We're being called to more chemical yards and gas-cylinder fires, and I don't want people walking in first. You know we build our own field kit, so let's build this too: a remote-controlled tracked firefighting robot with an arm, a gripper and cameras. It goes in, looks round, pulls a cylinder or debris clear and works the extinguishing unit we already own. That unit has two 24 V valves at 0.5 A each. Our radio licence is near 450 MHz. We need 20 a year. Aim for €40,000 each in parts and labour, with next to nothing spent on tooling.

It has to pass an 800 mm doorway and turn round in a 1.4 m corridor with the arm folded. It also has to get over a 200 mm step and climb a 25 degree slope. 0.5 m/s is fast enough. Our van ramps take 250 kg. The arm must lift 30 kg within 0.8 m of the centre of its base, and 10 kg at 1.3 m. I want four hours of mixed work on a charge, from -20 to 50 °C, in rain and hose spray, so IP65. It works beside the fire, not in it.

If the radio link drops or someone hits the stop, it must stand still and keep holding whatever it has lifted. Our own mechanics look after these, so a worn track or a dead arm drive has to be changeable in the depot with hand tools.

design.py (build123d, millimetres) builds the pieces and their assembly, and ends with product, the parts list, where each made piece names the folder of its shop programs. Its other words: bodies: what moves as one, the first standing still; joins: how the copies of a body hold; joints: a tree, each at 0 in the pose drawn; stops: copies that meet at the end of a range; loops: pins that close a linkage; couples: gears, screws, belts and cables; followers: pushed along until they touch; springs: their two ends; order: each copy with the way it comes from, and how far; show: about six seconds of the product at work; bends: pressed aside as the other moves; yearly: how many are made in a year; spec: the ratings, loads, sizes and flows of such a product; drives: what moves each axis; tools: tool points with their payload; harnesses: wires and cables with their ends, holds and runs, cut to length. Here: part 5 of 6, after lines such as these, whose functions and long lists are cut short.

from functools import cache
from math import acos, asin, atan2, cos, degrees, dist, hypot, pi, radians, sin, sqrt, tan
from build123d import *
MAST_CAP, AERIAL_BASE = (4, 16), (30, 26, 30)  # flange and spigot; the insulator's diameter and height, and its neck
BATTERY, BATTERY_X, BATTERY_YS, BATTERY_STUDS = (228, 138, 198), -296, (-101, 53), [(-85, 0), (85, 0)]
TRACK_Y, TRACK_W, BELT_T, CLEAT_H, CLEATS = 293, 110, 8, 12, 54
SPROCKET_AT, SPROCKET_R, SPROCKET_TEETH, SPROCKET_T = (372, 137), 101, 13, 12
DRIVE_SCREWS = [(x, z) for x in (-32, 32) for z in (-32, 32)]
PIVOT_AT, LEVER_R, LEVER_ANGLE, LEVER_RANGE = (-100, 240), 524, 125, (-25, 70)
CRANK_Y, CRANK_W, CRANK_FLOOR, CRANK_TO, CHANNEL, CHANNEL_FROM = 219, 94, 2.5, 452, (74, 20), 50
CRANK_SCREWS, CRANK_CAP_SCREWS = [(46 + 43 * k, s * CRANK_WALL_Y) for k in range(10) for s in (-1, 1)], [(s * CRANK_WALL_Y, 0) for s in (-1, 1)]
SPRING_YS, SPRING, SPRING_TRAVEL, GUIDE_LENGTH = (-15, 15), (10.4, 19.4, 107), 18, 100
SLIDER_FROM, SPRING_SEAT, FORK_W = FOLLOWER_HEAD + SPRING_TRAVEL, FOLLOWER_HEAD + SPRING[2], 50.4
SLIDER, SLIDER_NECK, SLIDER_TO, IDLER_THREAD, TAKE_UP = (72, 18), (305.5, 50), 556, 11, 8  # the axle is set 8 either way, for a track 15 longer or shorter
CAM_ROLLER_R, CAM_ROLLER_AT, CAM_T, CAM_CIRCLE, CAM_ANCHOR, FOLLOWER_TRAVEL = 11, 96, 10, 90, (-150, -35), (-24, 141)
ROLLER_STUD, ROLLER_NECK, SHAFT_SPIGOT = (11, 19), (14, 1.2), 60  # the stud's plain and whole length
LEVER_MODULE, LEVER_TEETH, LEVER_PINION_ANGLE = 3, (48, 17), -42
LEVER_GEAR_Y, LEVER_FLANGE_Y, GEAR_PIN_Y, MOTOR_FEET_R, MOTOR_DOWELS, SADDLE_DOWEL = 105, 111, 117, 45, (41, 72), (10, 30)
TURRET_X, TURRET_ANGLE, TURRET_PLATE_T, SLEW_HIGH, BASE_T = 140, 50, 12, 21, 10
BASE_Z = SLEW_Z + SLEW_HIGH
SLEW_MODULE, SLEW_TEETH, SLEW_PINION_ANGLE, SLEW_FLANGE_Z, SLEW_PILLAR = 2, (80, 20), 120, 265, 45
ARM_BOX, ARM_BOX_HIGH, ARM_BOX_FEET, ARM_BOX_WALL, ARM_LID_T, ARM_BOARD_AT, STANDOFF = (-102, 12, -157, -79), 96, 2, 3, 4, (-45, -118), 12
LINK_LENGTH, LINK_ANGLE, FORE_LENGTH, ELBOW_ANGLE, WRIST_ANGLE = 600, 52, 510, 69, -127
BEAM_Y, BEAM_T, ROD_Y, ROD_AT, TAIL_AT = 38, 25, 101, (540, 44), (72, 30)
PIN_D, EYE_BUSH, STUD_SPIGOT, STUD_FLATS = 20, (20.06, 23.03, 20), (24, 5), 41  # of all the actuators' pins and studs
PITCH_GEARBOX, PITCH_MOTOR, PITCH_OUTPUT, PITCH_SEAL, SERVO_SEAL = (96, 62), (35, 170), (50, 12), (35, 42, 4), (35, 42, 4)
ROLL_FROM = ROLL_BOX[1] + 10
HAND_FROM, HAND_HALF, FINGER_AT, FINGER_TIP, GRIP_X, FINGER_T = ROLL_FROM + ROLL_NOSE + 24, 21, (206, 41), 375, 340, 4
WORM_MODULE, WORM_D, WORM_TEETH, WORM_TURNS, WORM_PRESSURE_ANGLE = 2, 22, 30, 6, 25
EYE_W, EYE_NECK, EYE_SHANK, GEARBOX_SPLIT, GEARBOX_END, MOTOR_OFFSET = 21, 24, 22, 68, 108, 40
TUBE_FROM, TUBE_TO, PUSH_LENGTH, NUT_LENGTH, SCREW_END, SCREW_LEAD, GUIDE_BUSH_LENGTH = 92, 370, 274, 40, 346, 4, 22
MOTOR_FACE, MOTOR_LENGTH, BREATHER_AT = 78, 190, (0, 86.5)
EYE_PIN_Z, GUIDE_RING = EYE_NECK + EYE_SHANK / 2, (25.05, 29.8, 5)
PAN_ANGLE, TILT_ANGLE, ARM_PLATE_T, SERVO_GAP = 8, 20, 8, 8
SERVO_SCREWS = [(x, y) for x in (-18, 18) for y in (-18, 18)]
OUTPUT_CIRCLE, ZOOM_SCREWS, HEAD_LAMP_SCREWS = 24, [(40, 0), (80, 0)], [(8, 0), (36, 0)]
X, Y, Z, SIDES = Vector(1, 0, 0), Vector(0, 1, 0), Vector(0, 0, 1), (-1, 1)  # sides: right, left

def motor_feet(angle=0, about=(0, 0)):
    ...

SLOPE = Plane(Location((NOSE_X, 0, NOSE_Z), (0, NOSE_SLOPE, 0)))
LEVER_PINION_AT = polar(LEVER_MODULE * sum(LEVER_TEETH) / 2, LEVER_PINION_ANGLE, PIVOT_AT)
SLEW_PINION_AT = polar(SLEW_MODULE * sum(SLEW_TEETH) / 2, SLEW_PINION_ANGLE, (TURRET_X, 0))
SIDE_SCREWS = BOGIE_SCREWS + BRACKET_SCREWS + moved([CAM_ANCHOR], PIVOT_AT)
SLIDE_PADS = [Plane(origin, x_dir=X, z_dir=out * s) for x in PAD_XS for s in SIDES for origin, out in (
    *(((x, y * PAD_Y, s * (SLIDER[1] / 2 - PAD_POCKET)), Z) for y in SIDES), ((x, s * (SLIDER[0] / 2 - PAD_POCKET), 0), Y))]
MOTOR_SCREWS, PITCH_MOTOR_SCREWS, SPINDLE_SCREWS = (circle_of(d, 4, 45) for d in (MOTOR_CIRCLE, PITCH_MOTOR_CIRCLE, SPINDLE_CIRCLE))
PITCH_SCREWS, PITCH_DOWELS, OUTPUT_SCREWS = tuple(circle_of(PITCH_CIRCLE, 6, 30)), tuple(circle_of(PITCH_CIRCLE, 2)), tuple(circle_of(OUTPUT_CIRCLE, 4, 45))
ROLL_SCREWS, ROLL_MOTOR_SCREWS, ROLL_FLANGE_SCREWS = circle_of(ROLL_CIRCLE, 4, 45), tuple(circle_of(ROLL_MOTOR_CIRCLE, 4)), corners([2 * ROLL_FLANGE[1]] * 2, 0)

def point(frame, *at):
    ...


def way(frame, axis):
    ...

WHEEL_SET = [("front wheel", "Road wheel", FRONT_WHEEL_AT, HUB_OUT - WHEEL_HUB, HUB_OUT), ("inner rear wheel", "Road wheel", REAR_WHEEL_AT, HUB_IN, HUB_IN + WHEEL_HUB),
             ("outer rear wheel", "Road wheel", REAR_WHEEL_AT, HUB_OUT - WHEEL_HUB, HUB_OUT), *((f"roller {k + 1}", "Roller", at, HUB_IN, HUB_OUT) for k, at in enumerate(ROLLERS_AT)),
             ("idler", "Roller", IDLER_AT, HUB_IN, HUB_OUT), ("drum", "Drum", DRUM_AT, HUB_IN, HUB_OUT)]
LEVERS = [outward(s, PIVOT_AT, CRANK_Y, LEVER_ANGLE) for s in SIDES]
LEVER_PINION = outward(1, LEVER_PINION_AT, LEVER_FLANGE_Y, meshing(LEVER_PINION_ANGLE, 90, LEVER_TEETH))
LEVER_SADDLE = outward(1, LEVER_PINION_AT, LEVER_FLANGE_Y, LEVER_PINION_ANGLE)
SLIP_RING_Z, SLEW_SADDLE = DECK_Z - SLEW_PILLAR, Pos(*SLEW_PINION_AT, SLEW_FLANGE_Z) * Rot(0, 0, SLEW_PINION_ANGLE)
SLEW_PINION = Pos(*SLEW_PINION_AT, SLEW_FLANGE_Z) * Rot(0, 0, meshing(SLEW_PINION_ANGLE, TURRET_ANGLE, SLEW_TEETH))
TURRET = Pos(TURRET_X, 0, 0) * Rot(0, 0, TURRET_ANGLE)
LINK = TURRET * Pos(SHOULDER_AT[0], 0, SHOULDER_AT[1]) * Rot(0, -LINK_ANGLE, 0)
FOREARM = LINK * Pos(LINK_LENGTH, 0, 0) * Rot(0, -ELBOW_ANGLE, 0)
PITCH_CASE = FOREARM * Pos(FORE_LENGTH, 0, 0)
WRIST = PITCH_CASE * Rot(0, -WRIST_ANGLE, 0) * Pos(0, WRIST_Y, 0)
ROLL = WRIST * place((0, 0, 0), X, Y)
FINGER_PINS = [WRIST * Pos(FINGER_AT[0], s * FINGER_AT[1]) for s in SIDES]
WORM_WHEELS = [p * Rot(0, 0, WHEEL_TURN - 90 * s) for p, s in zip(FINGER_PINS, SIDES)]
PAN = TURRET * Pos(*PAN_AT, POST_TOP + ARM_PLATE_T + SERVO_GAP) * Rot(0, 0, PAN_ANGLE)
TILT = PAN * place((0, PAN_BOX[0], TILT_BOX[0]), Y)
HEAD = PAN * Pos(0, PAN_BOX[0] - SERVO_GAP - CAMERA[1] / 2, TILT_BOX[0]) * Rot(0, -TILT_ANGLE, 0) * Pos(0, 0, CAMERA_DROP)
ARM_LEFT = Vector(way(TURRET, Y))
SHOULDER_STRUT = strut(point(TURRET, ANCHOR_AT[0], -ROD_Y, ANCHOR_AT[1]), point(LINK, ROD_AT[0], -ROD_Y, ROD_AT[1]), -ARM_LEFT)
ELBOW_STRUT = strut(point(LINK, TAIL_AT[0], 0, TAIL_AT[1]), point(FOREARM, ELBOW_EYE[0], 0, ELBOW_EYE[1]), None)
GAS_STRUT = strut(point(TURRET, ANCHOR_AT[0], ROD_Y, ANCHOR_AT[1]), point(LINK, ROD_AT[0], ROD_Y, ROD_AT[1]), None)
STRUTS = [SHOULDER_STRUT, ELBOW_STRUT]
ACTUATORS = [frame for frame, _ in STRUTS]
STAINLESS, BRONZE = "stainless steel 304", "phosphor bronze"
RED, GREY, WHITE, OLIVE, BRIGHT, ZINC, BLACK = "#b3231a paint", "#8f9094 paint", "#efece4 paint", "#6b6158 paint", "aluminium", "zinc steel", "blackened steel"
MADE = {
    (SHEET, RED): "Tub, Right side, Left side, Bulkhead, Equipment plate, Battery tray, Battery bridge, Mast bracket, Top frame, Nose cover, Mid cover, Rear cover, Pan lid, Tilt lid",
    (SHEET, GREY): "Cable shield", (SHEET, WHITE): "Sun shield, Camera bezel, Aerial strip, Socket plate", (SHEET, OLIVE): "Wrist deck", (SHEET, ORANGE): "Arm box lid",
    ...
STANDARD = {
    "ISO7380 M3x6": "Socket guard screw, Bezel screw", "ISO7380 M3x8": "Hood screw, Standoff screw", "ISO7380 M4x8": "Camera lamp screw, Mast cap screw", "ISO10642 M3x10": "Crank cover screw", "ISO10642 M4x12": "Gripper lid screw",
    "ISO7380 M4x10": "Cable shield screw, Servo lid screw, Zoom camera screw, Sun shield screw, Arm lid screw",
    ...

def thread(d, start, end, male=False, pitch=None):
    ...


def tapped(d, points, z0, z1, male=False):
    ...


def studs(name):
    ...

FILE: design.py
def bought(what, material, finish, grams=None, threads=(), **more):
    return {"bought": what, "material": material, "finish": finish, **({"grams": grams} if grams else {}), **({"threads": list(threads)} if threads else {}), **more}


def pair(fixed, moving, what, grams, finish=BRIGHT, threads=((), ()), moving_finish="steel"):
    """A bought unit as its fixed and its moving part"""
    return {fixed: bought(what, "steel", finish, grams[0], threads[0]), moving: bought(what, "steel", moving_finish, grams[1], threads[1])}


UNITS = {
    "Track": bought("rubber track 110 wide, 54 cleats at 50.8 pitch, with moulded-in steel cords and clips", "rubber", "#5e5548 rubber", 5200),
    **pair("Traction gearmotor", "Traction output", "brushed DC motor 24 V 500 W 3000 rpm, bevel-planetary gearbox 50:1 with hollow shaft, 70 N m, spring brake 4 N m, encoder", (7000, 600),
        "black paint", (tapped(8, DRIVE_SCREWS, 0, -18), ())),
    **pair("Lever gearmotor", "Lever motor shaft", "brushed DC motor 24 V 200 W 3000 rpm, planetary gearbox 630:1, 180 N m, spring brake 1 N m, absolute encoder", (5700, 320), "black paint",
           (tapped(8, motor_feet(), 0, -20), ())),
    **pair("Slew gearmotor", "Slew motor shaft", "brushed DC motor 24 V 90 W 3000 rpm, planetary gearbox 300:1, 45 N m, spring brake 0.5 N m, absolute multi-turn encoder geared to 4 turns of the output",
           (2600, 80), "black paint"),
    **pair("Actuator gearmotor", "Actuator motor shaft", "sealed IP66 brushed DC motor 24 V 180 W 8500 rpm, planetary gearbox 53:1, 7 N m, spring brake 0.4 N m, absolute multi-turn encoder", (1250, 40), BRIGHT,
           (tapped(4, MOTOR_SCREWS, 0, 9), ())),
    **pair("Roll gearmotor", "Roll motor shaft", "brushed DC motor 24 V 30 W 3000 rpm, gearbox 600:1 (planetary stage and size 17 strain wave gear), 25 N m, spring brake 0.2 N m, absolute encoder",
           (1000, 55), "black paint", (tapped(5, ROLL_MOTOR_SCREWS, 0, 9), ())),
    **pair("Pitch gearmotor", "Pitch output", "sealed IP66 brushed DC motor 24 V 70 W 7000 rpm, right-angle gearbox 2800:1 (hypoid stage and size 25 strain wave gear) with output bearing, 120 N m, spring brake 0.2 N m, absolute encoder",
           (2600, 230), OLIVE, ([thread(8, (x, -PITCH_GEARBOX[1] / 2, z), (x, 13 - PITCH_GEARBOX[1] / 2, z)) for x, z in PITCH_MOTOR_SCREWS], tapped(6, PITCH_SCREWS, 0, -13))),
    **pair("Grip gearmotor", "Grip motor shaft", "brushed DC motor 24 V 30 W 9000 rpm, planetary gearbox 230:1 beside it, absolute multi-turn encoder geared to 6 turns of the output", (420, 15), "black paint"),
    **pair("Camera servo", "Servo output", "servo actuator 24 V 15 W 6 N m, gearbox 300:1, CAN, absolute encoder", (260, 60), "black paint",
        (tapped(4, SERVO_SCREWS, 0, 9), tapped(5, OUTPUT_SCREWS, 0, -11))),

    **pair("Slewing bearing outer", "Slewing bearing inner", "sealed four-point slewing bearing 84 x 224 x 21", (2400, 2000), "steel"),
    **pair("Drive bearing inner", "Drive bearing outer", "ball bearing 6206-2RS", (60, 140), "steel"),
    **pair("Thrust bearing housing ring", "Thrust bearing shaft ring", "thrust ball bearing 51101", (11, 11), "steel"),
    **pair("Worm bearing inner", "Worm bearing outer", "angular contact ball bearing 7001, 30 degrees", (7, 14), "steel"),
    **pair("Lever pinion bearing inner", "Lever pinion bearing outer", "ball bearing 6908-2RS", (42, 70), "steel"),
    **pair("Roll bearing inner", "Roll bearing outer", "ball bearing 6905-2RS", (15, 27), "steel"),
    **pair("Lead screw", "Lead screw nut", "ball screw 16x4 with machined end, and a round nut with an M22x1.5 nose, 23 kN static", (390, 175), "steel",
           ([thread(10, (0, 0, 47.5), (0, 0, 54.2), True, 1)], [thread(22, (0, 0, NUT_LENGTH), (0, 0, NUT_LENGTH + 22), True)])),
    **pair("Gas spring body", "Gas spring rod", "gas traction spring 600 N, 250 stroke, with eyes", (750, 300), "#2a2a2c paint", moving_finish=BLACK),
    **pair("Slip ring stator", "Slip ring rotor", "capsule slip ring, 2 x 30 A and 10 x 5 A", (210, 60), "black plastic"),
    **pair("Roll slip ring stator", "Roll slip ring rotor", "sealed through-bore slip ring 28 x 60, 6 x 5 A, in a metal case", (45, 20), "black plastic", moving_finish="black plastic"),
    "Eye bush": bought("wrapped plain bush ISO 3547 20x23x20, PTFE-lined", "steel", "steel"), "Lead screw bush": bought("sintered plain bush 12x14x6", "sintered bronze", "bronze"),
    "Deck cable bush": bought("nylon bush 6x9x22", "PA6", "white plastic"), "Gripper cable bush": bought("nylon bush 4x5.5x13", "PA6", "white plastic"),
    "Head cable bush": bought("nylon bush 11x14x15", "PA6", "white plastic"),
    "Wrist grommet": bought("grommet 3.5 x 6 for a 3 mm wall", "rubber", "black rubber"), "Gasket spacer": bought("spacer 6.4x10x2", "aluminium", BRIGHT),
    "Lamp grommet": bought("grommet 3.5 x 6 for a 2 mm wall", "rubber", "black rubber"),
    "Slip ring grommet": bought("soft grommet 16 x 25 for a 10 mm wall", "silicone", "black rubber"),  # drives the rotor, and lets it find its own axis
    "Vent": bought("screw-in membrane vent M12x1.5, IP67", "PA6", "black plastic", 4, [thread(12, (0, 0, 0), (0, 0, -11), True)]),
    "Box vent": bought("screw-in membrane vent M12x1.5, IP67, in brass", "brass", "brass", 14, [thread(12, (0, 0, 0), (0, 0, -11), True)]),
    "Breather": bought("screw-in membrane vent M6, IP67", "stainless steel 304", "stainless steel", 4, [thread(6, (0, 0, 0), (0, 0, -7), True)]),
    "Standoff": bought("hexagon standoff M3 x 12, threaded through", "brass", "nickel", threads=tapped(3, [(0, 0)], 0, STANDOFF)),
    "Tension spring": bought("die spring ISO 10243 red 20 x 127, 34 N/mm", "spring steel", "#b3231a paint", 110),
    "Gas outlet": bought("bulkhead push-in fitting M12x1.5 for 6 mm hose, with a sintered flame arrester", "brass", "nickel", 16, [thread(12, (0, 0, 0), (0, 0, -11), True)]),
    "Gas elbow": bought("battery vent elbow for 6 mm hose", "PP", "black plastic", 2),
    "Aerial base": bought("sealed insulated aerial base M16x1.5 for 400 to 470 MHz, with an M8 stud and an SMA socket", "PA6-GF30", "#efece4 plastic", 70,
                          [thread(16, (0, 0, 0), (0, 0, -AERIAL_BASE[2]), True), thread(8, (0, 0, AERIAL_BASE[1]), (0, 0, AERIAL_BASE[1] + 14), True)]),
    "Worm": bought("hardened and ground worm shaft, module 2, pressure angle 25 degrees, one start, with journals 12 and a keyed socket 8", "steel", "steel"),
    "Worm wheel": bought("throated worm wheel of aluminium bronze CuAl10Ni5Fe4 R740, module 2, pressure angle 25 degrees, 30 teeth, bore 30 with keyway", "bronze CuAl10", "bronze"),
    "Crank clamp": bought("keyless locking assembly 40x65x20, 920 N m", "steel", "steel", 340),
    "Cam roller": bought("sealed full-complement cam follower KRV22 with a spacer ring, its stud cut to 19", "steel", "steel", 42, [thread(10, (0, 0, -ROLLER_STUD[0]), (0, 0, -ROLLER_STUD[1]), True, 1)]),
    "Gear pin": bought("hardened and ground dowel pin ISO 8734 12 m6 x 60 A", "bearing steel 100Cr6", "steel"),
    "Tail eye pin": bought("hardened and ground stainless dowel pin ISO 8734 6 m6 x 50 C1", "stainless steel 420", "stainless steel"),
    "Drive key": bought("parallel key DIN 6885 A 8x7x50", "steel", "steel"), "Finger key": bought("parallel key DIN 6885 B 8x7x28", "steel", "steel"),
    "Lead screw key": bought("parallel key DIN 6885 A 4x4x10", "steel", "steel"), "Grommet": bought("grommet 11 x 18 for a 3 mm wall", "rubber", "black rubber"),
    "Tie mount": bought("cable tie mount 19 x 19, bonded", "PA6", "black plastic"), "Axle circlip": bought("circlip DIN 471 20x1.2", "spring steel", BLACK),
    "Lever pin circlip": bought("circlip DIN 471 20x1.2", "spring steel", BLACK),
    "Tail pin circlip": bought("circlip DIN 472 20x1", "spring steel", BLACK),
    "Roll circlip": bought("circlip DIN 471 25x1.2", "spring steel", BLACK),
    "Drive seal": bought("double-lip shaft seal 36x62x7", "rubber NBR", "black rubber"), "Shaft seal": bought("shaft seal 40x52x7", "rubber NBR", "black rubber"),
    "Pitch seal": bought("shaft seal 35x42x4", "rubber NBR", "black rubber"), "Servo seal": bought("shaft seal 35x42x4", "rubber NBR", "black rubber"),
    "Wiper": bought("double-lip rod wiper and seal 25x30x4", "rubber NBR", "black rubber"), "Pivot washer": bought("large washer ISO 7093 M8", STAINLESS, "stainless steel"),
    "Board spacer": bought("spacer 3.2x6x6", "aluminium", BRIGHT), "Camera window": bought("glass disc 44x3", "glass", "clear"),
    "Battery": bought("sealed lead-acid battery 12 V 55 Ah, with a central gas port", "ABS", "#3a3c40 plastic", 17500, tapped(6, BATTERY_STUDS, BATTERY[2] + 3, BATTERY[2] + 13, True)),
    "Traction controller": bought("two-channel motor controller 24 V 2 x 60 A with an enable input that also feeds its brake outputs, encoder inputs, CAN and a fused 20 A outlet", "aluminium", BRIGHT, 650,
        studs("Traction controller")),
    "Contactor": bought("contactor 24 V 120 A, 24 V coil, with a 5 A auxiliary contact", "PA6-GF30", "black plastic", 400, studs("Contactor")),
    "Fuse holder": bought("fuse block with a 60 A main fuse and outlets of 10 A and 5 A", "PA6-GF30", "black plastic", 90, studs("Fuse holder")),
    "Turret breaker": bought("self-resetting thermal circuit breaker 24 V 25 A", "PA6-GF30", "black plastic", 45, studs("Turret breaker")),
    "Control computer": bought("fanless control computer 12 V 8 W with CAN, video input, tilt sensor and a watchdog output", "aluminium", "black paint", 450),
    "Radio modem": bought("radio modem for data and video 12 V 10 W", "aluminium", BRIGHT, 260),
    "Video encoder": bought("sealed video encoder 12 V 4 W, with RS-485 and fused outlets for the camera head", "aluminium", "#9a9ea3 paint", 380),
    "Driving camera": bought("sealed driving camera with LED lamp 12 V 4 W", "aluminium", BRIGHT, 110),
    "Wrist camera": bought("sealed bullet camera 24 V 1 W, M16x1.5", "aluminium", BRIGHT, 50, [thread(16, (0, 0, 0), (0, 0, -16), True)]),
    "Zoom camera": bought("zoom block camera 12 V 4 W, with zoom and focus by RS-485", "aluminium", "black paint", 240, tapped(4, ZOOM_SCREWS, -28, -20)),
    "Camera lamp": bought("sealed LED lamp 12 V 3 W", "aluminium", "#d8d5cd paint", 90, tapped(4, HEAD_LAMP_SCREWS, 0, 8)),
    # Three patterns of contacts, so that no plug goes into a socket of another kind; all have shrouded female contacts.
    **{name: bought(f"sealed panel socket M16x1.5 with cap, {kind}", "aluminium", "#a9a495 paint", 25, [thread(16, (0, 0, 0), (0, 0, -14), True)])
       for name, kind in (("Charging socket", "3 poles 10 A"), ("Valve socket", "2 poles 5 A"), ("Panel socket", "5 poles 2 A"))},
    "Key switch": bought("sealed key switch M16x1.5 with cap, 24 V 5 A", "aluminium", "#a9a495 paint", 30, [thread(16, (0, 0, 0), (0, 0, -14), True)]),
    "Stop button": bought("emergency stop button 22 mm, latching, 1 NC 10 A", "PA6", "#e01c14 plastic", 90, [thread(22, (0, 0, 0), (0, 0, -16), True, 1)]),
    "Stop button nut": bought("panel nut M22x1", "brass", "nickel", 8, [thread(22, (0, 0, 0), (0, 0, 6), False, 1)]),
}
PIECES = {name: {"folder": name.lower().replace(" ", "_"), "material": material, "finish": finish} for (material, finish), names in MADE.items() for name in names.split(", ")}
PIECES |= {name: {"bought": what, **({"finish": ZINC} if name.endswith("screw") else {})} for what, names in STANDARD.items() for name in names.split(", ")} | UNITS
PIECES["Shoulder tube"]["folder"] = PIECES["Elbow tube"]["folder"] = "outer_tube"
PIECES["Rod eye"]["threads"] = [thread(20, (0, 0, EYE_NECK + 3), (0, 0, EYE_NECK + EYE_SHANK), True)]
PIECES["Rod stud"]["threads"] = [thread(20, (0, 0, BEAM_Y), (0, 0, BEAM_Y + BEAM_T - STUD_SPIGOT[1] - 3), True)]
PIECES["Idler axle"]["threads"] = [thread(20, (0, 0, CRANK_Y - SLIDER[1] / 2 - 4), (0, 0, CRANK_Y - SLIDER[1] / 2 - 4 - IDLER_THREAD), True)]


def n(name, *numbers):
    return [f"{name}-{k}" for k in numbers]


def run(name, first, last):
    return n(name, *range(first, last + 1))


def lot(name, k, each):
    """The k-th lot of so many copies."""
    return run(name, (k - 1) * each + 1, k * each)


def ones(names, k=1):
    return [f"{name}-{k}" for name in names.split(", ")]


HANDS, ARM_AXES = {1: "right", 2: "left"}, {1: "shoulder", 2: "elbow"}


def wheel(k, w):
    """Wheel w of WHEEL_SET on side k: its hub, its tyres, and the numbers of its bearings."""
    bearings = [16 * (k - 1) + 2 * w + j for j in (1, 2)]
    if w < 3:
        return f"Road wheel-{3 * k - 2 + w}", n("Wheel tyre", 3 * k - 2 + w), bearings
    if w < 7:
        return f"Roller-{4 * k - 6 + w}", lot("Roller tyre", 4 * k - 6 + w, 2), bearings
    return f"Drum-{k}", [], bearings


def side_bodies(k):
    side = HANDS[k]
    return {f"{side} sprocket": ones("Sprocket, Drive shaft, Drive spacer, Drive key, Traction output, Large end washer, End screw", k) + lot("Sprocket screw", k, 6) + lot("Drive bearing inner", k, 2),
            f"{side} follower": ones("Follower, Cam roller", k) + lot("Spring guide", k, 2) + lot("Tension spring", k, 2),
            f"{side} slider": ones("Slider, Idler axle, Idler washer, Idler nut, Draw screw", k) + lot("Slide pad", k, 12) + n("Axle circlip", 7 * k - 1) + n("Wheel bearing inner", *wheel(k, 6)[2]),
            **{f"{side} {WHEEL_SET[w][0]}": [hub, *tyres, *n("Wheel bearing outer", *bearings)] for w in range(8) for hub, tyres, bearings in [wheel(k, w)]},
            f"{side} finger": ones("Worm wheel, Finger pin, Finger key, Jaw, Jaw pad, Hook pad", k) + lot("Plate screw", k, 6)
            + [c for name in ("Finger plate", "Finger seal", "Pivot washer", "Pivot screw") for c in lot(name, k, 2)]}


def actuator_bodies(k):
    axis = ARM_AXES[k]
    return {f"{axis} actuator": ones("Tail eye, Tail eye pin, Gear cover, Gear case, Breather, Actuator gearmotor, Lead screw bush, Guide bush, Wiper, Eye bush", k) + ones(f"{axis.title()} tube")
            + lot("Gear case screw", k, 4) + lot("Actuator motor screw", k, 4) + lot("Thrust bearing housing ring", k, 2),
            f"{axis} push tube": ones("Push tube, Guide ring, Lead screw nut, Rod eye", k) + n("Eye bush", 2 + k),
            f"{axis} screw": ones("Lead screw, Lead screw key, Lead screw lock nut", k) + n("Actuator gear", 2 * k - 1) + lot("Thrust bearing shaft ring", k, 2),
            f"{axis} motor": ones("Actuator motor shaft", k) + n("Actuator gear", 2 * k)}


BODIES = {
    "hull": ["Tub-1"], **side_bodies(1), **side_bodies(2),
    "levers": ones("Cross shaft, Lever gear, Gear pin") + [c for k in HANDS for c in ones("Crank clamp, Crank, Slot seal, Crank cover, Crank cap", k)]
    + run("Crank cover screw", 1, 2 * len(CRANK_SCREWS)) + run("Crank cap screw", 1, 4),
    "lever motor": ones("Lever motor shaft, Lever pinion") + n("Lever pinion bearing inner", 1, 2),
    "slew motor": ones("Slew motor shaft, Slew pinion") + n("Slew pinion bearing inner", 1, 2),
    "turret": ones("Turret base, Slewing bearing inner, Slew gear, Slip ring rotor, Slip ring grommet, Arm box, Arm box gasket, Arm box lid, Video encoder, Cable shield, Shoulder pin, Camera post, Camera arm")
    + [c for k in HANDS for c in ones("Cheek, Anchor boss, Anchor stud, Anchor cap, Anchor screw, Video encoder screw, Cable shield screw, Gland nut", k)]
    + ones("Servo output, Large gland, Tight gland, Grommet, Box vent, End washer") + ones("Stop post, Stop post screw, End screw", 3) + ["Drive board-2", "Vent nut-5"] + n("Dowel", 3, 4)
    + run("Turret screw", 1, 8) + run("Arm box screw", 1, 4) + run("Lid insert", 1, 5) + run("Arm lid screw", 1, 5) + run("Standoff", 1, 4) + run("Standoff screw", 1, 8) + run("Pan screw", 1, 4),
    "link": ones("Right beam, Left beam, Cross block, Tail pin, Tail pin circlip, Elbow pin") + [c for k in HANDS for c in ones("Shoulder bush, Rod stud, Rod washer, Rod screw, Tail spacer", k)]
    + run("Cross block screw", 1, 8) + run("Cable clamp", 1, 6) + run("Cable clamp screw", 1, 12) + run("Elbow pin screw", 1, 3) + ["End washer-2", "End screw-4"],
    **actuator_bodies(1), **actuator_bodies(2), "gas spring": ["Gas spring body-1"], "gas spring rod": ["Gas spring rod-1"],
    "forearm": ones("Forearm, Forearm plug, Elbow hub, Lever pin, Pitch case, Pitch gearmotor, Pitch seal, Pitch cap") + ["Large gland-3", "Tight gland-2"] + n("Gland nut", 4, 5)
    + [c for k in HANDS for c in ones("Elbow plate, Elbow bush, Lever pin circlip, Lever spacer, Cable hood", k)]
    + [c for k in range(1, 5) for c in ones("Pitch motor screw, Hood screw, Forearm plug screw", k)] + run("Tongue screw", 1, 8),
    "wrist": ones("Roll housing, Wrist plate, Pitch output, Wrist deck, Wrist gasket, Wrist cover, Wrist board, Wrist camera, Wrist camera nut, Wrist grommet, Roll gearmotor, Roll flange, Roll nose")
    + ["Roll slip ring stator-1", "Large gland-2", "Gland nut-3"] + n("Dowel", 5, 6) + run("Driver plug", 1, 6) + n("Box vent", 2, 3) + n("Vent nut", 6, 7)
    + [c for k in range(1, 5) for c in ones("Wrist cover screw, Roll motor screw, Roll flange screw, Roll nose screw", k)] + run("Wrist screw", 1, 6) + n("Roll bearing outer", 1, 2)
    + lot("Board spacer", 3, 4) + lot("Board screw", 3, 4),
    "gripper": ones("Gripper housing, Gripper lid, Roll spindle, Roll motor shaft, Roll circlip, Roll slip ring rotor, Gripper cable bush, Grip gearmotor, Worm carrier, Carrier dowel")
    + [c for k in range(1, 5) for c in ones("Gripper screw, Grip motor screw, Carrier screw, Finger bush", k)]
    + n("Roll bearing inner", 1, 2) + n("Worm bearing outer", 1, 2) + run("Gripper lid screw", 1, 6) + run("Driver plug", 7, 10),
    "worm": ones("Worm, Grip motor shaft") + n("Worm bearing inner", 1, 2),
    "pan head": ones("Pan box, Tilt box, Pan lid, Tilt lid, Head cable bush") + n("Camera servo", 1, 2) + n("Small gland", 1, 2) + run("Servo lid screw", 1, 8) + run("Servo screw", 1, 8)
    + run("Tilt box screw", 1, 4) + n("Servo seal", 1, 2),
    "camera": ones("Camera body, Camera window, Camera bezel, Zoom camera, Sun shield, Camera lamp, Lamp grommet") + ["Servo output-2", "Small gland-3"] + run("Tilt screw", 1, 4) + run("Sun shield screw", 1, 4)
    + n("Zoom camera screw", 1, 2) + n("Camera lamp screw", 1, 2) + run("Bezel screw", 1, 4) + run("Driver plug", 11, 14),
}


def joined(how, first, others):
    return [[first, other, how] for other in others]


def side_joins(k):
    joins = joined("weld", f"Bogie plate-{k}", [f"Front axle-{k}", *run("Axle", 5 * k - 4, 5 * k - 1)])
    joins += [[f"Drum bracket-{k}", f"Axle-{5 * k}", "weld"], [f"Crank-{k}", f"Slot seal-{k}", "glue"]]
    joins += joined("press", f"Follower-{k}", lot("Spring guide", k, 2)) + joined("clamp", f"Crank clamp-{k}", ["Cross shaft-1", f"Crank-{k}"])
    joins += joined("press", f"Drive housing-{k}", lot("Drive bearing outer", k, 2) + n("Drive seal", k)) + joined("press", f"Drive shaft-{k}", lot("Drive bearing inner", k, 2))
    joins += joined("press", f"Shaft housing-{k}", ones("Shaft bush, Shaft seal", k))
    axles = [f"Front axle-{k}", *run("Axle", 5 * k - 4, 5 * k - 1), f"Idler axle-{k}", f"Axle-{5 * k}"]
    joins += [[axle, clip, "snap"] for axle, clip in zip(axles, lot("Axle circlip", k, 7))]
    for w in range(len(WHEEL_SET)):
        hub, tyres, bearings = wheel(k, w)
        joins += joined("glue", hub, tyres) + joined("press", hub, n("Wheel bearing outer", *bearings))
    tube = f"{ARM_AXES[k].title()} tube-1"
    return joins + joined("weld", f"{HANDS[k].title()} side-1", ["Tub-1", "Top frame-1", "Bulkhead-1", "Bulkhead-2"]) + [
        [f"Cheek-{k}", "Turret base-1", "weld"], [f"Cheek-{k}", f"Anchor boss-{k}", "weld"], [f"Anchor boss-{k}", f"Anchor stud-{k}", "press"],
        [f"{HANDS[k].title()} beam-1", f"Shoulder bush-{k}", "press"],
        [f"Elbow plate-{k}", "Forearm-1", "weld"], [f"Elbow plate-{k}", "Elbow hub-1", "weld"], ["Elbow hub-1", f"Elbow bush-{k}", "press"],
        ["Lever pin-1", f"Lever pin circlip-{k}", "snap"], ["Lever motor saddle-1", f"Lever motor dowel-{k}", "press"],
        ["Slewing bearing outer-1", f"Dowel-{k}", "press"], ["Slewing bearing inner-1", f"Dowel-{2 + k}", "press"], ["Pitch output-1", f"Dowel-{4 + k}", "press"],
        [f"Gear cover-{k}", f"Tail eye pin-{k}", "press"], [f"Push tube-{k}", f"Guide ring-{k}", "glue"], [f"Battery-{k}", f"Gas elbow-{k}", "press"],
        ["Gripper housing-1", f"Finger bush-{2 * k - 1}", "press"], ["Gripper lid-1", f"Finger bush-{2 * k}", "press"], [f"Jaw-{k}", f"Hook pad-{k}", "glue"],
        [f"Tail eye-{k}", f"Eye bush-{k}", "press"], [f"Rod eye-{k}", f"Eye bush-{2 + k}", "press"], [f"Gear case-{k}", f"Lead screw bush-{k}", "press"],
        [tube, f"Gear case-{k}", "glue"], [tube, f"Guide bush-{k}", "glue"], [f"Guide bush-{k}", f"Wiper-{k}", "press"], [f"Jaw-{k}", f"Jaw pad-{k}", "glue"],
        ["Roll nose-1", f"Roll bearing outer-{k}", "press"], ["Roll spindle-1", f"Roll bearing inner-{k}", "press"], ["Worm-1", f"Worm bearing inner-{k}", "press"],
        ["Lever pinion-1", f"Lever pinion bearing inner-{k}", "press"], ["Slew pinion-1", f"Slew pinion bearing inner-{k}", "press"],
        ["Lever motor saddle-1", f"Lever pinion bearing outer-{k}", "press"], ["Slew motor saddle-1", f"Slew pinion bearing outer-{k}", "press"], ["Worm carrier-1", f"Worm bearing outer-{k}", "press"]]


JOINS = side_joins(1) + side_joins(2) + joined("weld", "Tub-1", ["Top frame-1", "Bulkhead-1", "Bulkhead-2", "Equipment plate-1", "Battery tray-1"]) + joined("glue", "Equipment plate-1",
    n("Tie mount", 1, 2, 3, 4, 6)) + joined("press", "Arm box-1", run("Lid insert", 1, 5)) + [
    ["Tub-1", "Tie mount-5", "glue"], ["Top frame-1", "Tie mount-7", "glue"], ["Battery tray-1", "Battery bridge-1", "weld"], ["Roll housing-1", "Wrist plate-1", "glue"],
    ["Tub-1", "Mast bracket-1", "weld"], ["Left side-1", "Mast bracket-1", "weld"], ["Turret plate-1", "Deck cable bush-1", "glue"], ["Roll spindle-1", "Gripper cable bush-1", "glue"],
    ["Pan box-1", "Head cable bush-1", "glue"],
    ["Top frame-1", "Mast-1", "weld"], ["Mast bracket-1", "Mast-1", "weld"], ["Aerial strip-1", "Aerial frame-1", "weld"],
    ["Pitch case-1", "Pitch seal-1", "press"], ["Pan box-1", "Servo seal-1", "press"], ["Tilt box-1", "Servo seal-2", "press"], ["Pitch case-1", "Pitch cap-1", "glue"],
    ["Turret base-1", "Camera post-1", "weld"], ["Camera post-1", "Camera arm-1", "weld"],
    ["Nose cover-1", "Type plate-1", "glue"], ["Nose cover-2", "Socket plate-1", "glue"], ["Turret plate-1", "Type plate-2", "glue"], ["Rear cover-1", "Badge-1", "glue"],
    ["Camera body-1", "Camera window-1", "glue"], ["Cross shaft-1", "Gear pin-1", "press"], ["Gripper housing-1", "Carrier dowel-1", "press"],
    ["Lever motor shaft-1", "Lever pinion-1", "glue"], ["Slew motor shaft-1", "Slew pinion-1", "glue"], ["Grip motor shaft-1", "Worm-1", "glue"],  # bearing retainer, so that the keyed seats don't fret
    ["Cross block-1", "Right beam-1", "glue"], ["Cross block-1", "Left beam-1", "glue"],  # medium retaining compound fills the seats' play
    ["Actuator motor shaft-1", "Actuator gear-2", "press"], ["Actuator motor shaft-2", "Actuator gear-4", "press"],
    ["Slewing bearing inner-1", "Slew gear-1", "press"], ["Roll spindle-1", "Roll motor shaft-1", "press"], ["Slip ring grommet-1", "Slip ring rotor-1", "press"],
    ["Roll spindle-1", "Roll slip ring rotor-1", "glue"], ["Roll spindle-1", "Roll circlip-1", "snap"], ["Right beam-1", "Tail pin circlip-1", "snap"]]


def joint(name, on, moves, frame, axis, travel=None, kind="hinge", **more):
    return {"name": name, "type": kind, "on": on, "moves": moves, "at": point(frame, 0, 0, 0), "axis": way(frame, axis), **({"range": list(travel)} if travel else {}), **more}


def about(low, high, drawn):
    """A range, counted from the pose as drawn."""
    return low - drawn, high - drawn


def side_joints(k):
    side, s, lever = HANDS[k], SIDES[k - 1], LEVERS[k - 1]
    return [joint(f"{side} track", "hull", f"{side} sprocket", Pos(SPROCKET_AT[0], s * TRACK_Y, SPROCKET_AT[1]), Y),
            joint(f"{side} follower", "levers", f"{side} follower", lever * Pos(CAM_ROLLER_AT, 0), X, FOLLOWER_TRAVEL, "slide"),
            joint(f"{side} tensioner", f"{side} follower", f"{side} slider", lever * Pos(SLIDER_FROM, 0), X, (-SPRING_TRAVEL, 0), "slide"),
            *(joint(f"{side} {name}", f"{side} slider" if name == "idler" else "hull", f"{side} {name}", Pos(x, s * (y0 + y1) / 2, z), Y) for name, _, (x, z), y0, y1 in WHEEL_SET)]


def actuator_joints(k, on, closed, opened):
    axis, (frame, length) = ARM_AXES[k], STRUTS[k - 1]
    return [joint(f"{axis} tail", on, f"{axis} actuator", Pos(frame.position), ARM_LEFT),
            joint(f"{axis} stroke", f"{axis} actuator", f"{axis} push tube", frame * Pos(0, 0, TUBE_TO), Z, about(closed, opened, length), "slide"),
            joint(f"{axis} screw", f"{axis} actuator", f"{axis} screw", frame * Pos(0, 0, MOTOR_FACE), Z),
            joint(f"{axis} motor", f"{axis} actuator", f"{axis} motor", frame * Pos(MOTOR_OFFSET, 0, MOTOR_FACE), Z)]


ACTUATOR_CLOSED = TUBE_FROM + NUT_LENGTH + PUSH_LENGTH + EYE_NECK
ACTUATOR_OPEN = TUBE_TO - GUIDE_BUSH_LENGTH - GUIDE_RING[2] + PUSH_LENGTH + EYE_NECK
JOINTS = [
    joint("levers", "hull", "levers", Pos(PIVOT_AT[0], 0, PIVOT_AT[1]), -Y, LEVER_RANGE), *side_joints(1), *side_joints(2),
    joint("lever motor", "hull", "lever motor", Pos(LEVER_PINION.position), -Y),
    joint("turret", "hull", "turret", TURRET * Pos(0, 0, BASE_Z), Z, about(-150, 150, TURRET_ANGLE)),
    joint("slew motor", "hull", "slew motor", SLEW_PINION, Z),
    joint("shoulder", "turret", "link", LINK, -Y, about(0, 110, LINK_ANGLE)),
    joint("elbow", "link", "forearm", FOREARM, -Y, about(-40, 90, ELBOW_ANGLE)),
    joint("wrist pitch", "forearm", "wrist", PITCH_CASE, -Y, about(-135, 45, WRIST_ANGLE)),
    joint("wrist roll", "wrist", "gripper", ROLL * Pos(0, 0, ROLL_FROM), Z),
    joint("grip", "gripper", "left finger", FINGER_PINS[1], Z, (0, 60)),
    joint("right finger", "gripper", "right finger", FINGER_PINS[0], -Z, (0, 60)),
    joint("worm", "gripper", "worm", ROLL * Pos(0, 0, FINGER_AT[0]), Z),
    *actuator_joints(1, "turret", ACTUATOR_CLOSED, ACTUATOR_OPEN), *actuator_joints(2, "link", ACTUATOR_CLOSED, ACTUATOR_OPEN),
    joint("gas spring tail", "turret", "gas spring", Pos(GAS_STRUT[0].position), ARM_LEFT),
    joint("gas spring stroke", "gas spring", "gas spring rod", GAS_STRUT[0] * Pos(0, 0, 392), Z, about(420, 670, GAS_STRUT[1]), "slide"),
    joint("camera pan", "turret", "pan head", PAN, Z, about(-90, 90, PAN_ANGLE)),
    joint("camera tilt", "pan head", "camera", TILT, -Z, about(-35, 35, TILT_ANGLE)),
]
LOOPS = [{"between": list(bodies), "at": point(frame, 0, 0, length), "axis": tuple(ARM_LEFT)} for bodies, (frame, length) in (
    (("shoulder push tube", "link"), SHOULDER_STRUT), (("elbow push tube", "forearm"), ELBOW_STRUT), (("gas spring rod", "link"), GAS_STRUT))]


def couple(follows, drive, between, **more):
    return {"follows": follows, "drive": drive, "between": list(between), **more}


COUPLES = [
    couple("lever motor", "levers", ones("Lever pinion, Lever gear"), ratio=-LEVER_TEETH[0] / LEVER_TEETH[1]),
    couple("slew motor", "turret", ones("Slew pinion, Slew gear"), ratio=-SLEW_TEETH[0] / SLEW_TEETH[1]),
    couple("worm", "grip", ["Worm-1", "Worm wheel-2"], ratio=-WORM_TEETH), couple("right finger", "worm", ["Worm wheel-1", "Worm-1"], ratio=-1 / WORM_TEETH),
    *(couple(f"{axis} screw", f"{axis} stroke", ones("Lead screw, Lead screw nut", k), ratio=-360 / SCREW_LEAD, unit=True) for k, axis in ARM_AXES.items()),
    *(couple(f"{axis} motor", f"{axis} screw", n("Actuator gear", 2 * k, 2 * k - 1), ratio=-1) for k, axis in ARM_AXES.items()),
    *(couple(f"{side} {WHEEL_SET[w][0]}", f"{side} track", [(wheel(k, w)[1] or [f"Drum-{k}"])[0], f"Sprocket-{k}"], belt=f"Track-{k}", **({"crossed": True} if w == 7 else {}))
      for k, side in HANDS.items() for w in range(8)),
]


def drive(name, motor, output, rated, peak, speed, k=1, brake=True):
    return {"joint": name, "by": [f"{motor}-{k}", f"{output}-{k}"], "rated": rated, "peak": peak, "speed": speed, "brake": brake}


# The grip's torque is that of both fingers together: at its peak each presses with 520 N, and the worm holds that.
# A finger that meets a fixed thing first takes all of it, so each wheel, key and pin is sized for the whole.
# An actuator gives 8.6 kN through its ball screw, and 11.5 at its peak. Over their whole ranges the shoulder's lever is 70 mm or more, and the elbow's 43.
# With 30 kg the shoulder asks 7.6 kN stretched forward and 6.6 reaching back, and the elbow 7.2 at most.
# Load chart, by the tool point's distance from the turret's axis: 30 kg to 900 mm, 21 kg at 1200, 16 kg at full reach; on level ground it tips at 1.5 times these.
# The drives lift 30 kg in every pose. The computer knows the pose, and the load from the motors' currents, and stops the arm at the chart's limit.
# On a slope it lowers that limit by its tilt sensor, and stops the tracks at it too.
# With the link more than 30 degrees up, it keeps the camera's pan within 20 degrees of straight ahead, clear of the gas spring.
DRIVE_LIST = [
    *(drive(f"{side} track", "Traction gearmotor", "Traction output", 70, 160, 360, k) for k, side in HANDS.items()),
    drive("levers", "Lever gearmotor", "Lever motor shaft", 450, 800, 10), drive("turret", "Slew gearmotor", "Slew motor shaft", 150, 300, 15),
    drive("shoulder", "Actuator gearmotor", "Actuator motor shaft", 600, 800, 6), drive("elbow", "Actuator gearmotor", "Actuator motor shaft", 360, 480, 7, 2),
    drive("wrist pitch", "Pitch gearmotor", "Pitch output", 120, 180, 15), drive("wrist roll", "Roll gearmotor", "Roll motor shaft", 25, 45, 30),
    drive("grip", "Grip gearmotor", "Grip motor shaft", 66, 140, 8, brake=False),
    drive("camera pan", "Camera servo", "Servo output", 6, 9, 60, 1, False), drive("camera tilt", "Camera servo", "Servo output", 6, 9, 60, 2, False),
]


def put(copies, toward, travel=60, **more):
    """A step of the order; toward is the side that the copies come from."""
    return {"put": ones(copies) if isinstance(copies, str) else copies, "from": tuple(Vector(toward).normalized()), "travel": travel, **more}


def lead(copies, *moves):
    return {"put": ones(copies) if isinstance(copies, str) else copies, "path": [tuple(move) for move in moves]}


def aside(name, first, steps, toward=None, travel=150, path=None):
    """Builds a group on the bench, and puts it."""
    group = {"group": name, "steps": [{"put": [first] if isinstance(first, str) else first}, *steps]}
    return [group, lead([f"@{name}"], *path) if path else put([f"@{name}"], toward, travel)]


def axes(frame):
    return (Vector(way(frame, axis)) for axis in (X, Y, Z))


def bearing(name, k):
    return n(f"{name} inner", k) + n(f"{name} outer", k)


def wheel_group(k, w):
    out, (hub, tyres, (near, far)) = Y * SIDES[k - 1], wheel(k, w)
    steps = [put([tyre], out * s, 110) for tyre, s in zip(tyres, SIDES if w > 2 else [-1 if w == 1 else 1])]
    return aside(f"{HANDS[k]} {WHEEL_SET[w][0]}", hub, steps + [put(bearing("Wheel bearing", near), -out), put(bearing("Wheel bearing", far), out)], out)


def chassis_side(k):
    side, out = HANDS[k], Y * SIDES[k - 1]
    return [
        *aside(f"{side} bogie", f"Bogie plate-{k}", [put([f"Front axle-{k}", *run("Axle", 5 * k - 4, 5 * k - 1)], out)], out),
        *aside(f"{side} drum bracket", f"Drum bracket-{k}", [put([f"Axle-{5 * k}"], out)], out), put(n("Cam", k), out),
        put(lot("Bogie washer", k, len(SIDE_SCREWS)), -out, 20), put(lot("Bogie screw", k, len(SIDE_SCREWS)), -out, 45),
        *aside(f"{side} shaft housing", f"Shaft housing-{k}", [put(n("Shaft bush", k), -out), put(n("Shaft seal", k), out)], path=[-out * 30, X * 10, Z * 200]),
        put(lot("Cam screw", k, 4), -out, 45),
        lead(ones("Traction gearmotor, Traction output", k), -out * 7, Z * 20, -out * 25, -X * 160, Z * 300),
        *aside(f"{side} drive housing", f"Drive housing-{k}", [
            put(bearing("Drive bearing", 2 * k - 1), -out), put(n("Drive spacer", k), out), put(bearing("Drive bearing", 2 * k), out), put(n("Drive seal", k), out),
            put(n("Drive shaft", k), out, 170), put(n("Drive key", k), X, 20)], out),
        put(lot("Drive housing screw", k, 4), out, 40),
        put(n("Large end washer", k), -out, 20), put(n("End screw", k), -out, 25), put(n("Sprocket", k), out), put(lot("Sprocket screw", k, 6), out, 30),
        put(lot("Guard pillar", k, 2), out), put(lot("Pillar screw", k, 2), -out, 45)]


def lever_side(k):
    side, out, (along, _, _) = HANDS[k], Y * SIDES[k - 1], axes(LEVERS[k - 1])
    pads = [put([copy], way(LEVERS[k - 1], pad.z_dir), 10) for copy, pad in zip(lot("Slide pad", k, len(SLIDE_PADS)), SLIDE_PADS)]
    return [
        put(n("Thrust washer", k), out),
        *aside(f"{side} lever", f"Crank-{k}", [
            put(n("Slot seal", k), out, 30),
            *aside(f"{side} follower", f"Follower-{k}", [put(lot("Spring guide", k, 2), along, 120), put(lot("Tension spring", k, 2), along, 120)], out, 30), put(n("Cam roller", k), -out, 30),
            *aside(f"{side} slider", f"Slider-{k}", pads, out, 30), put(n("Crank cover", k), out, 20), put(lot("Crank cover screw", k, len(CRANK_SCREWS)), out, 15),
            put(n("Crank cap", k), along, 110), put(lot("Crank cap screw", k, 2), along, 15),
            put(n("Idler axle", k), out), put(n("Idler washer", k), -out, 20), put(n("Idler nut", k), -out, 20), put(n("Draw screw", k), along, 45)], out),
        put(n("Crank clamp", k), out, 30),
        *wheel_group(k, 1), put(n("Wheel spacer", k), out, 80), *(step for w in (0, 2, 3, 4, 5, 6) for step in wheel_group(k, w)),
        {"put": n("Track", k), "in_place": "wound"},  # worked on from the side, with the levers fully raised, the drum off and the draw screw slack
        *wheel_group(k, 7), put(lot("Axle circlip", k, 7), out, 20), put(n("Side guard", k), out), put(lot("Side guard screw", k, 2), out, 25)]


def board_steps(board, k, *moves):
    return [lead(copies, *moves) for copies in (lot("Board spacer", k, 4), [board], lot("Board screw", k, 4))]


def actuator_steps(k):
    across_it, side, along = axes(ACTUATORS[k - 1])
    eye = lambda name, bush, toward: aside(f"{ARM_AXES[k]} {name.lower()}", f"{name}-{k}", [put(n("Eye bush", bush), ARM_LEFT, 30)], toward, 30)
    rings = [n("Thrust bearing shaft ring", j) + n("Thrust bearing housing ring", j) for j in (2 * k - 1, 2 * k)]
    return [
        put(n("Lead screw bush", k), -along, 30), put(rings[0], -along, 30), put(rings[1], along, 40), put(ones("Lead screw, Lead screw nut", k), along, 80), put(n("Lead screw key", k), across_it, 20),
        put(n("Actuator gear", 2 * k - 1), -along, 30),
        put(n("Lead screw lock nut", k), -along, 20), put(ones("Actuator gearmotor, Actuator motor shaft", k), along, 70), put(lot("Actuator motor screw", k, 4), -along, 20),
        put(n("Actuator gear", 2 * k), -along, 30), put(n("Gear cover", k), -along), put(lot("Gear case screw", k, 4), -along, 65), *eye("Tail eye", k, -along),
        put(n("Tail eye pin", k), side), *aside(f"{ARM_AXES[k]} push tube", f"Push tube-{k}", [put(n("Guide ring", k), -along, 20)], along, 230),
        put(ones(f"{ARM_AXES[k].title()} tube"), along, 430), put(n("Guide bush", k), along, 200), put(n("Wiper", k), along, 200), put(n("Breather", k), side, 15),
        *eye("Rod eye", 2 + k, along)]


def hood(k, gland, ahead, out):
    """The loom is threaded through its gland, and plugged through the slot, while the hood is in the hand."""
    steps = [put([gland], ahead, 15), lead(n("Gland nut", 3 + k), -ahead * 10, -out * 40)]
    return [*aside(f"{HANDS[k]} hood", f"Cable hood-{k}", steps, out), put(lot("Hood screw", k, 2), out, 20)]

def arm_order():
    left, (link_x, _, _), (fore_x, _, fore_z), (tool, _, top) = ARM_LEFT, axes(LINK), axes(FOREARM), axes(WRIST)
    forearm = aside("forearm", "Forearm-1", [
        put(n("Elbow plate", 1), -left), put(n("Elbow plate", 2), left), put("Elbow hub", left, 80), put(n("Elbow bush", 1), -left), put(n("Elbow bush", 2), left),
        lead("Forearm plug", -fore_x * 15, -fore_z * 80), *(put(lot("Forearm plug screw", k, 2), left * s, 25) for k, s in zip(HANDS, SIDES)),
        *aside("elbow actuator", "Gear case-2", actuator_steps(2), fore_z - fore_x, 100), put(n("Lever spacer", 1, 2), fore_z + fore_x, 60),
        put("Lever pin", left, 80), put(n("Lever pin circlip", 1), -left, 20), put(n("Lever pin circlip", 2), left, 20)], -left, 100)
    link = aside("arm", "Left beam-1", [
        put(n("Shoulder bush", 2), left), put(run("Cable clamp", 4, 6), -left), put(lot("Cable clamp screw", 2, 6), left, 25), put("Cross block", -left), put(lot("Cross block screw", 2, 4), left, 45),
        put("Tail pin", -left), put(n("Tail spacer", 2), -left, 100), *forearm, put(n("Tail spacer", 1), -left),
        *aside("right beam", "Right beam-1", [put(n("Shoulder bush", 1), -left), put(run("Cable clamp", 1, 3), left), put(lot("Cable clamp screw", 1, 6), -left, 25)], -left),
        put("Tail pin circlip", -left, 20), put(lot("Cross block screw", 1, 4), -left, 45), put("Elbow pin", -left, 140), put(run("Elbow pin screw", 1, 3), -left, 20), put(n("End washer", 2), left), put(n("End screw", 4), left),
        put(n("Rod stud", 1), -left), put(n("Rod stud", 2), left)], link_x, 250)
    pitch = aside("pitch drive", "Pitch case-1", [
        put("Pitch seal", fore_x, 20), put("Pitch gearmotor, Pitch output", fore_x, 140), put(run("Pitch motor screw", 1, 4), -left, 25), put("Pitch cap", -left, 20),
        put(n("Dowel", 5, 6), left, 20)], fore_x, 100)
    roll = aside("roll drive", "Roll flange-1", [put("Roll gearmotor, Roll motor shaft", -tool), put(run("Roll motor screw", 1, 4), tool, 20)], tool, 140)
    spindle = aside("roll spindle", "Roll nose-1", [
        put(bearing("Roll bearing", 1), -tool, 20), put(bearing("Roll bearing", 2), tool, 20), put("Roll slip ring stator, Roll slip ring rotor", tool, 20),
        put("Roll spindle", tool, 80), put("Roll circlip", -tool, 20), put("Gripper cable bush", tool, 20)], tool, 60)
    fingers = [step for k, s in zip(HANDS, SIDES) for step in (
        *aside(f"{HANDS[k]} jaw", f"Jaw-{k}", [
            put(ones("Jaw pad, Hook pad", k), -left * s, 10), put(n("Finger plate", 2 * k - 1), -top * s), put(run("Plate screw", 6 * k - 5, 6 * k - 3), -top * s, 20)], -top * s, 80),
        put(n("Finger plate", 2 * k), top * s), put(run("Plate screw", 6 * k - 2, 6 * k), top * s, 20),
        *(put(n(name, 2 * k - j), top * (1 - 2 * j), 20) for j in (0, 1) for name in ("Pivot washer", "Pivot screw")))]
    wheels = [step for k, s in zip(HANDS, SIDES) for step in aside(f"{HANDS[k]} worm wheel", f"Finger pin-{k}", [
        put(n("Finger key", k), way(WORM_WHEELS[k - 1], X), 10), put(n("Worm wheel", k), top, 50),
        put(n("Finger seal", 2 * k - 1), -top, 15), put(n("Finger seal", 2 * k), top, 15)], left * s, 60)]
    return [
        *link, put("Shoulder pin", -left, 170), put("End washer", left, 10), put(n("End screw", 3), left, 20),
        put("Tight gland, Large gland", way(TURRET, X), 20), lead(n("Gland nut", 1, 2), Vector(way(TURRET, -X)) * 15, -left * 90),
        *aside("shoulder actuator", "Gear case-1", actuator_steps(1), -left), put("Gas spring body, Gas spring rod", left, 30),
        *(put(n(name, k), left * s, travel) for k, s in zip(HANDS, SIDES) for name, travel in (("Anchor cap", 20), ("Anchor screw", 25), ("Rod washer", 20), ("Rod screw", 25))),
        *pitch, put(lot("Tongue screw", 1, 4), -left, 25), put(lot("Tongue screw", 2, 4), left, 25),
        *aside("roll housing", "Roll housing-1", [put("Wrist plate", -left, 10), put(n("Box vent", 2), -tool, 20), lead(n("Vent nut", 6), tool * 15, top * 60)], left),
        put(run("Wrist screw", 1, 6), left, 20), put(run("Driver plug", 1, 6), left, 15), *roll, put(run("Roll flange screw", 1, 4), tool, 25), *spindle, put(run("Roll nose screw", 1, 4), tool, 65),
        *aside("gripper housing", "Gripper housing-1", [put(n("Finger bush", 1, 3), top), put("Carrier dowel", -top, 15)], tool, 60),
        put(run("Gripper screw", 1, 4), tool, 20), put(run("Driver plug", 7, 10), tool, 15),
        *aside("worm drive", "Worm carrier-1", [
            *aside("worm", "Worm-1", [put(bearing("Worm bearing", 1), -tool, 20), put(bearing("Worm bearing", 2), tool, 20)], -tool, 80),
            put("Grip gearmotor, Grip motor shaft", -tool, 40), put(run("Grip motor screw", 1, 4), -tool, 65), *wheels], top),
        put(run("Carrier screw", 1, 4), -top, 20), *aside("gripper lid", "Gripper lid-1", [put(n("Finger bush", 2, 4), -top, 20)], top, 60), put(run("Gripper lid screw", 1, 6), top, 20), *fingers,
        put("Wrist deck", top), *board_steps("Wrist board-1", 3, top * 40), put("Wrist gasket", top),
        *aside("wrist cover", "Wrist cover-1", [put("Wrist camera", tool, 30), lead("Wrist camera nut", -tool * 20, -top * 50), put(n("Large gland", 2), -left, 30),
            lead(n("Gland nut", 3), left * 12, -top * 50), put("Wrist grommet", tool, 20), put(n("Box vent", 3), -tool, 20), lead(n("Vent nut", 7), tool * 15, -top * 50)], top, 80),
        *hood(1, "Large gland-3", fore_x, -left), *hood(2, "Tight gland-2", -fore_x, left),
        put(run("Wrist cover screw", 1, 4), top, 65),
        put("Arm box gasket", -left, 20), put("Arm box lid", -left, 20), put(run("Arm lid screw", 1, 5), -left, 15)]


def camera_order():
    (ahead, side, _), (look, _, top) = axes(PAN), axes(HEAD)
    return [
        *aside("camera head", "Pan box-1", [
            put(n("Servo seal", 1), -Z, 20), put(ones("Camera servo, Servo output"), Z, 90), put(lot("Servo screw", 1, 4), -Z, 20),
            put("Tilt box", side), put(run("Tilt box screw", 1, 4), side), put("Head cable bush", side), put(n("Servo seal", 2), -side, 20),
            put(ones("Camera servo, Servo output", 2), side), put(lot("Servo screw", 2, 4), -side, 20), put("Pan lid", Z, 20), put(lot("Servo lid screw", 1, 4), Z, 20),
            put("Camera body", -side), put(run("Tilt screw", 1, 4), -side, 20), put(run("Driver plug", 11, 14), -side, 15),
            put("Camera window", look), put("Camera bezel", look, 20), put(run("Bezel screw", 1, 4), look, 15), put("Zoom camera", top, 80), put(n("Zoom camera screw", 1, 2), -top, 15),
            *aside("sun shield", "Sun shield-1", [put("Camera lamp", top), put(n("Camera lamp screw", 1, 2), -top, 20), put("Lamp grommet", top, 20)], top, 60),
            put(run("Sun shield screw", 1, 4), top, 20),
            put(n("Small gland", 1, 2), -ahead, 20), put(n("Small gland", 3), -look, 20), put("Tilt lid", side), put(lot("Servo lid screw", 2, 4), side, 20)], Z),
        put(run("Pan screw", 1, 4), -Z, 20)]


def turret_order():
    front = Vector(way(TURRET, X))
    return [*aside("turret", "Turret base-1", [
        put(n("Cheek", 1, 2), Z), put("Camera post", Z), put("Camera arm", Z), *(put(n("Anchor boss", k), ARM_LEFT * s) for k, s in zip(HANDS, SIDES)),
        *(lead(n("Anchor stud", k), ARM_LEFT * -50 * s, Z * 60) for k, s in zip(HANDS, SIDES)), put(n("Stop post", 3), -Z, 20), put(n("Stop post screw", 3), -Z, 30),
        put("Slip ring grommet", Z, 20), put("Video encoder", front, 150), put(n("Video encoder screw", 1, 2), Z, 80),
        *aside("arm box", "Arm box-1", [
            put(run("Lid insert", 1, 5), -ARM_LEFT, 10), put("Grommet", ARM_LEFT, 20), put("Box vent", -front, 20), lead(n("Vent nut", 5), front * 15, -ARM_LEFT * 70),
            *aside("arm board", "Drive board-2", [put(run("Standoff", 1, 4), -Z, 15), put(run("Standoff screw", 1, 4), Z, 15)], path=[Z * 5, -ARM_LEFT * 90]),
            put(run("Standoff screw", 5, 8), -Z, 15)], -ARM_LEFT, 120), put(run("Arm box screw", 1, 4), Z, 20),
        put("Cable shield", Z), put(n("Cable shield screw", 1, 2), Z, 20)], Z), put(run("Turret screw", 1, 8), Z)]


def pinion_drive(name, along, more, *path):
    """Saddle, pinion and gearmotor go in as one."""
    bearings = [put(bearing(f"{name} pinion bearing", k), along * s, 20) for k, s in zip(HANDS, SIDES)]
    return aside(f"{name.lower()} drive", f"{name} motor saddle-1", [
        *more, *aside(f"{name.lower()} pinion", f"{name} pinion-1", bearings, -along, 70), put(f"{name} gearmotor, {name} motor shaft", -along, 70)], path=path)


def deck_order():
    return [
        *aside("turret plate", "Turret plate-1", [
            *aside("slewing bearing", ones("Slewing bearing outer, Slewing bearing inner"), [put(n("Dowel", 1, 2), -Z, 20), put(n("Dowel", 3, 4), Z, 20)], Z, 60),
            put(run("Slewing bearing screw", 1, 12), Z, 30), put("Slew gear", -Z),
            *pinion_drive("Slew", Z, [], Vector(way(SLEW_SADDLE, X)) * 16, -Z * 80), put(run("Slew motor screw", 1, 3), -Z, 90),
            put(n("Stop post", 1, 2), Z, 20), put(n("Stop post screw", 1, 2), Z, 30), put(n("Slew pillar", 1, 2), -Z),
            *aside("slip ring", "Slip ring bar-1", [put("Slip ring stator, Slip ring rotor", Z), put(n("Slip ring screw", 1, 2), Z, 20)], -Z), put(n("Slip ring bar screw", 1, 2), -Z, 70),
            put("Deck cable bush", Z), put("Driving camera", Z), put(n("Driving camera screw", 1, 2), Z, 20), put(n("Type plate", 2), Z)], Z, 260),
        put(run("Turret plate screw", 1, 12), Z, 25), lead(n("Terminal nut", 6), Z * 40, -X * 110, Z * 200), lead(n("Terminal nut", 18), Z * 40, X * 130, Z * 200)]


PANELS = {1: ones("Key switch, Charging socket, Panel socket"), 2: n("Valve socket", 1, 2) + n("Panel socket", 2)}


def nose_steps(k):
    down, _, up = axes(SLOPE.location)
    return [put(n("Nose gasket", k), up), put(lot("Gasket spacer", k, 8), up, 20), *aside(f"{HANDS[k]} nose cover", f"Nose cover-{k}", [
        put(PANELS[k], up), put(lot("Socket nut", k, 3), -up), put(n("Socket guard", k), up),
        put(lot("Socket guard screw", k, 2), up, 20),
        put("Type plate" if k == 1 else "Socket plate", up)], path=[up * 12, down * 70, up * 40]), put(lot("Cover screw", k, 8), up, 20)]


# Gears and bearing rings are warmed to 100 degrees before they go on a shaft; so are the saddles and the worm's carrier, before their bearings go in.
# The slew motor's saddle is shifted in its clearance holes to set the backlash; the lever's and the worm's are set by dowels.
# Each draw screw is turned until the slider stands 18 from its stop; then the idler's nut is tightened.
# The levers are laid level with each other before their locking assemblies are tightened. Cams, followers, worm and screws are greased.
# Where a loom passes a gland or grommet, the gaps between its wires are potted with silicone.
# All screws and threaded shanks go in with medium thread lock. Flanges, lids and screw heads that close a housing without a gasket are bedded in silicone sealant.
ORDER = [
    {"put": ["Tub-1"]}, put("Right side", -Y), put("Left side", Y), put("Equipment plate, Battery tray", Z, 240), put("Battery bridge", Z, 240), put(n("Bulkhead", 1, 2), Z, 240),
    put("Mast bracket", Z, 130), put("Top frame", Z), put("Mast", Z, 150),
    put(ones("Vent") + n("Gas outlet", 1, 2), -X, 25), put(n("Vent nut", 1, 3, 4), X, 20), put(n("Vent", 2), X, 20), lead(n("Vent nut", 2), -X * 240, Z * 200),
    *chassis_side(1), *chassis_side(2),
    *board_steps("Power board-1", 1, Z * 90, -X * 240, Z * 200), *board_steps("Drive board-1", 2, Z * 260),
    put("Traction controller, Contactor, Fuse holder, Control computer, Radio modem, Turret breaker", Z, 260), put(n("Tie mount", 2, 4, 5, 6), Z, 260), lead(n("Tie mount", 1, 3), Z * 50, -X * 90, Z * 200),
    lead(n("Tie mount", 7), -Z * 20, -X * 130, Z * 100), put(run("Unit screw", 1, 12), Z, 260), put(n("Terminal nut", 5, *range(8, 16), 17), Z, 220),
    *pinion_drive("Lever", Y, [put(n("Lever motor dowel", 1, 2), Y, 35)], -Y * 18, Z * 25, -Y * 12, X * 130, Z * 220), put(run("Lever motor screw", 1, 3), Y, 110),
    lead("Lever gear", *(Vector(way(LEVER_SADDLE, move)) for move in (-X * 7, -Y * 52)), Z * 200), put("Cross shaft", -Y, 480), put("Gear pin", Z, 130),
    *lever_side(1), *lever_side(2),
    put(n("Battery rod", 1, 2), Z, 240), put(n("Battery", 1, 2), Z, 260), put(n("Gas elbow", 1, 2), Z, 20), put("Battery clamp", Z), put(n("Battery nut", 1, 2), Z, 20), put(run("Terminal nut", 1, 4), Z, 30),
    lead(n("Terminal nut", 7, 16), Z * 40, -X * 10, Z * 200),
    put("Deck gasket", Z), put(run("Gasket spacer", 17, 50), Z, 20), *deck_order(), *nose_steps(1), *nose_steps(2),
    *aside("mid cover", "Mid cover-1", [put("Stop button", Z), put("Stop button nut", -Z)], Z, 50), put(run("Cover screw", 17, 26), Z, 20),
    *aside("rear cover", "Rear cover-1", [put("Badge", Z)], Z, 60), put(run("Cover screw", 27, 38), Z, 20),
    *aside("mast cap", "Mast cap-1", [put("Aerial base", Z, 40), put("Aerial base nut", -Z, 20)], Z, 45), *(put(n("Mast cap screw", k), X * s, 15) for k, s in zip(HANDS, SIDES)),
    *aside("aerial", "Aerial frame-1", [put("Aerial strip", Z)], Z, 80), put("Aerial washer", Z, 20), put("Aerial nut", Z, 20),
    *turret_order(), *arm_order(), *camera_order(),
]

# ---------------------------------------------------------------- wiring
# Rails. BAT: two 12 V 55 Ah batteries in series, 60 A main fuse. It feeds the contactor, by a 10 A outlet the power board, and by a 5 A outlet the brakes.
#   +24V (drives): contactor, traction controller, and by its 20 A outlet the hull's drive board; by the 25 A breaker the slip ring and the turret's drive board.
#   That feeds the wrist board, by "Arm" and "Forearm", through a slow 8 A fuse in a holder (ON), and the camera servos by a resettable fuse of 1.5 A (HEAD).
#   BRAKES, 5 A: the contactor's auxiliary contact, the traction controller's enable input, and a resettable fuse on each drive board and the wrist board (COILS).
#   +12V, 2 A: power board behind the key switch, for the computer, the video encoder, the zoom camera and its lamp. +12V_RADIO, 2 A: the radio and the driving camera.
# Traction motors, brakes and encoders: traction controller, by "Right traction" and "Left traction".
# Lever and slew motors, brakes and encoders: Drive board-1 J2 and J3, by "Lever motor" and "Slew motor".
# Shoulder and elbow motors, brakes and encoders: Drive board-2 J2 and J3, by "Shoulder motor" and "Arm".
# Pitch, roll and grip motors, brakes and encoders: Wrist board J1, J2 and J3, by "Forearm", "Roll motor", "Grip feed" and "Grip motor". Wrist camera: its J4.
# Camera servos, zoom camera and lamp: through the video encoder, by "Camera head".
# Stop button: in series with the contactor's coil, by "Hull loom". It cuts +24V and, by a contact of its own, BRAKES, which no coasting motor can feed:
#   all spring brakes close. Computer, radio and the zoom and driving cameras stay on.
#   The computer's watchdog (RUN) opens the same coil circuit when the link has been lost for 0.5 s.
# CAN, RS-485, Ethernet and the arm's long encoder lines are screened, each screen earthed at one end; video runs in 75 ohm coax.
# An extinguisher is equipment that the robot carries or tows, and no part of it; the valve sockets work one.
HULL = Location()
LEVER_MOTOR, SLEW_MOTOR = Pos(LEVER_PINION_AT[0], LEVER_FLANGE_Y, LEVER_PINION_AT[1]), Pos(*SLEW_PINION_AT, SLEW_FLANGE_Z)
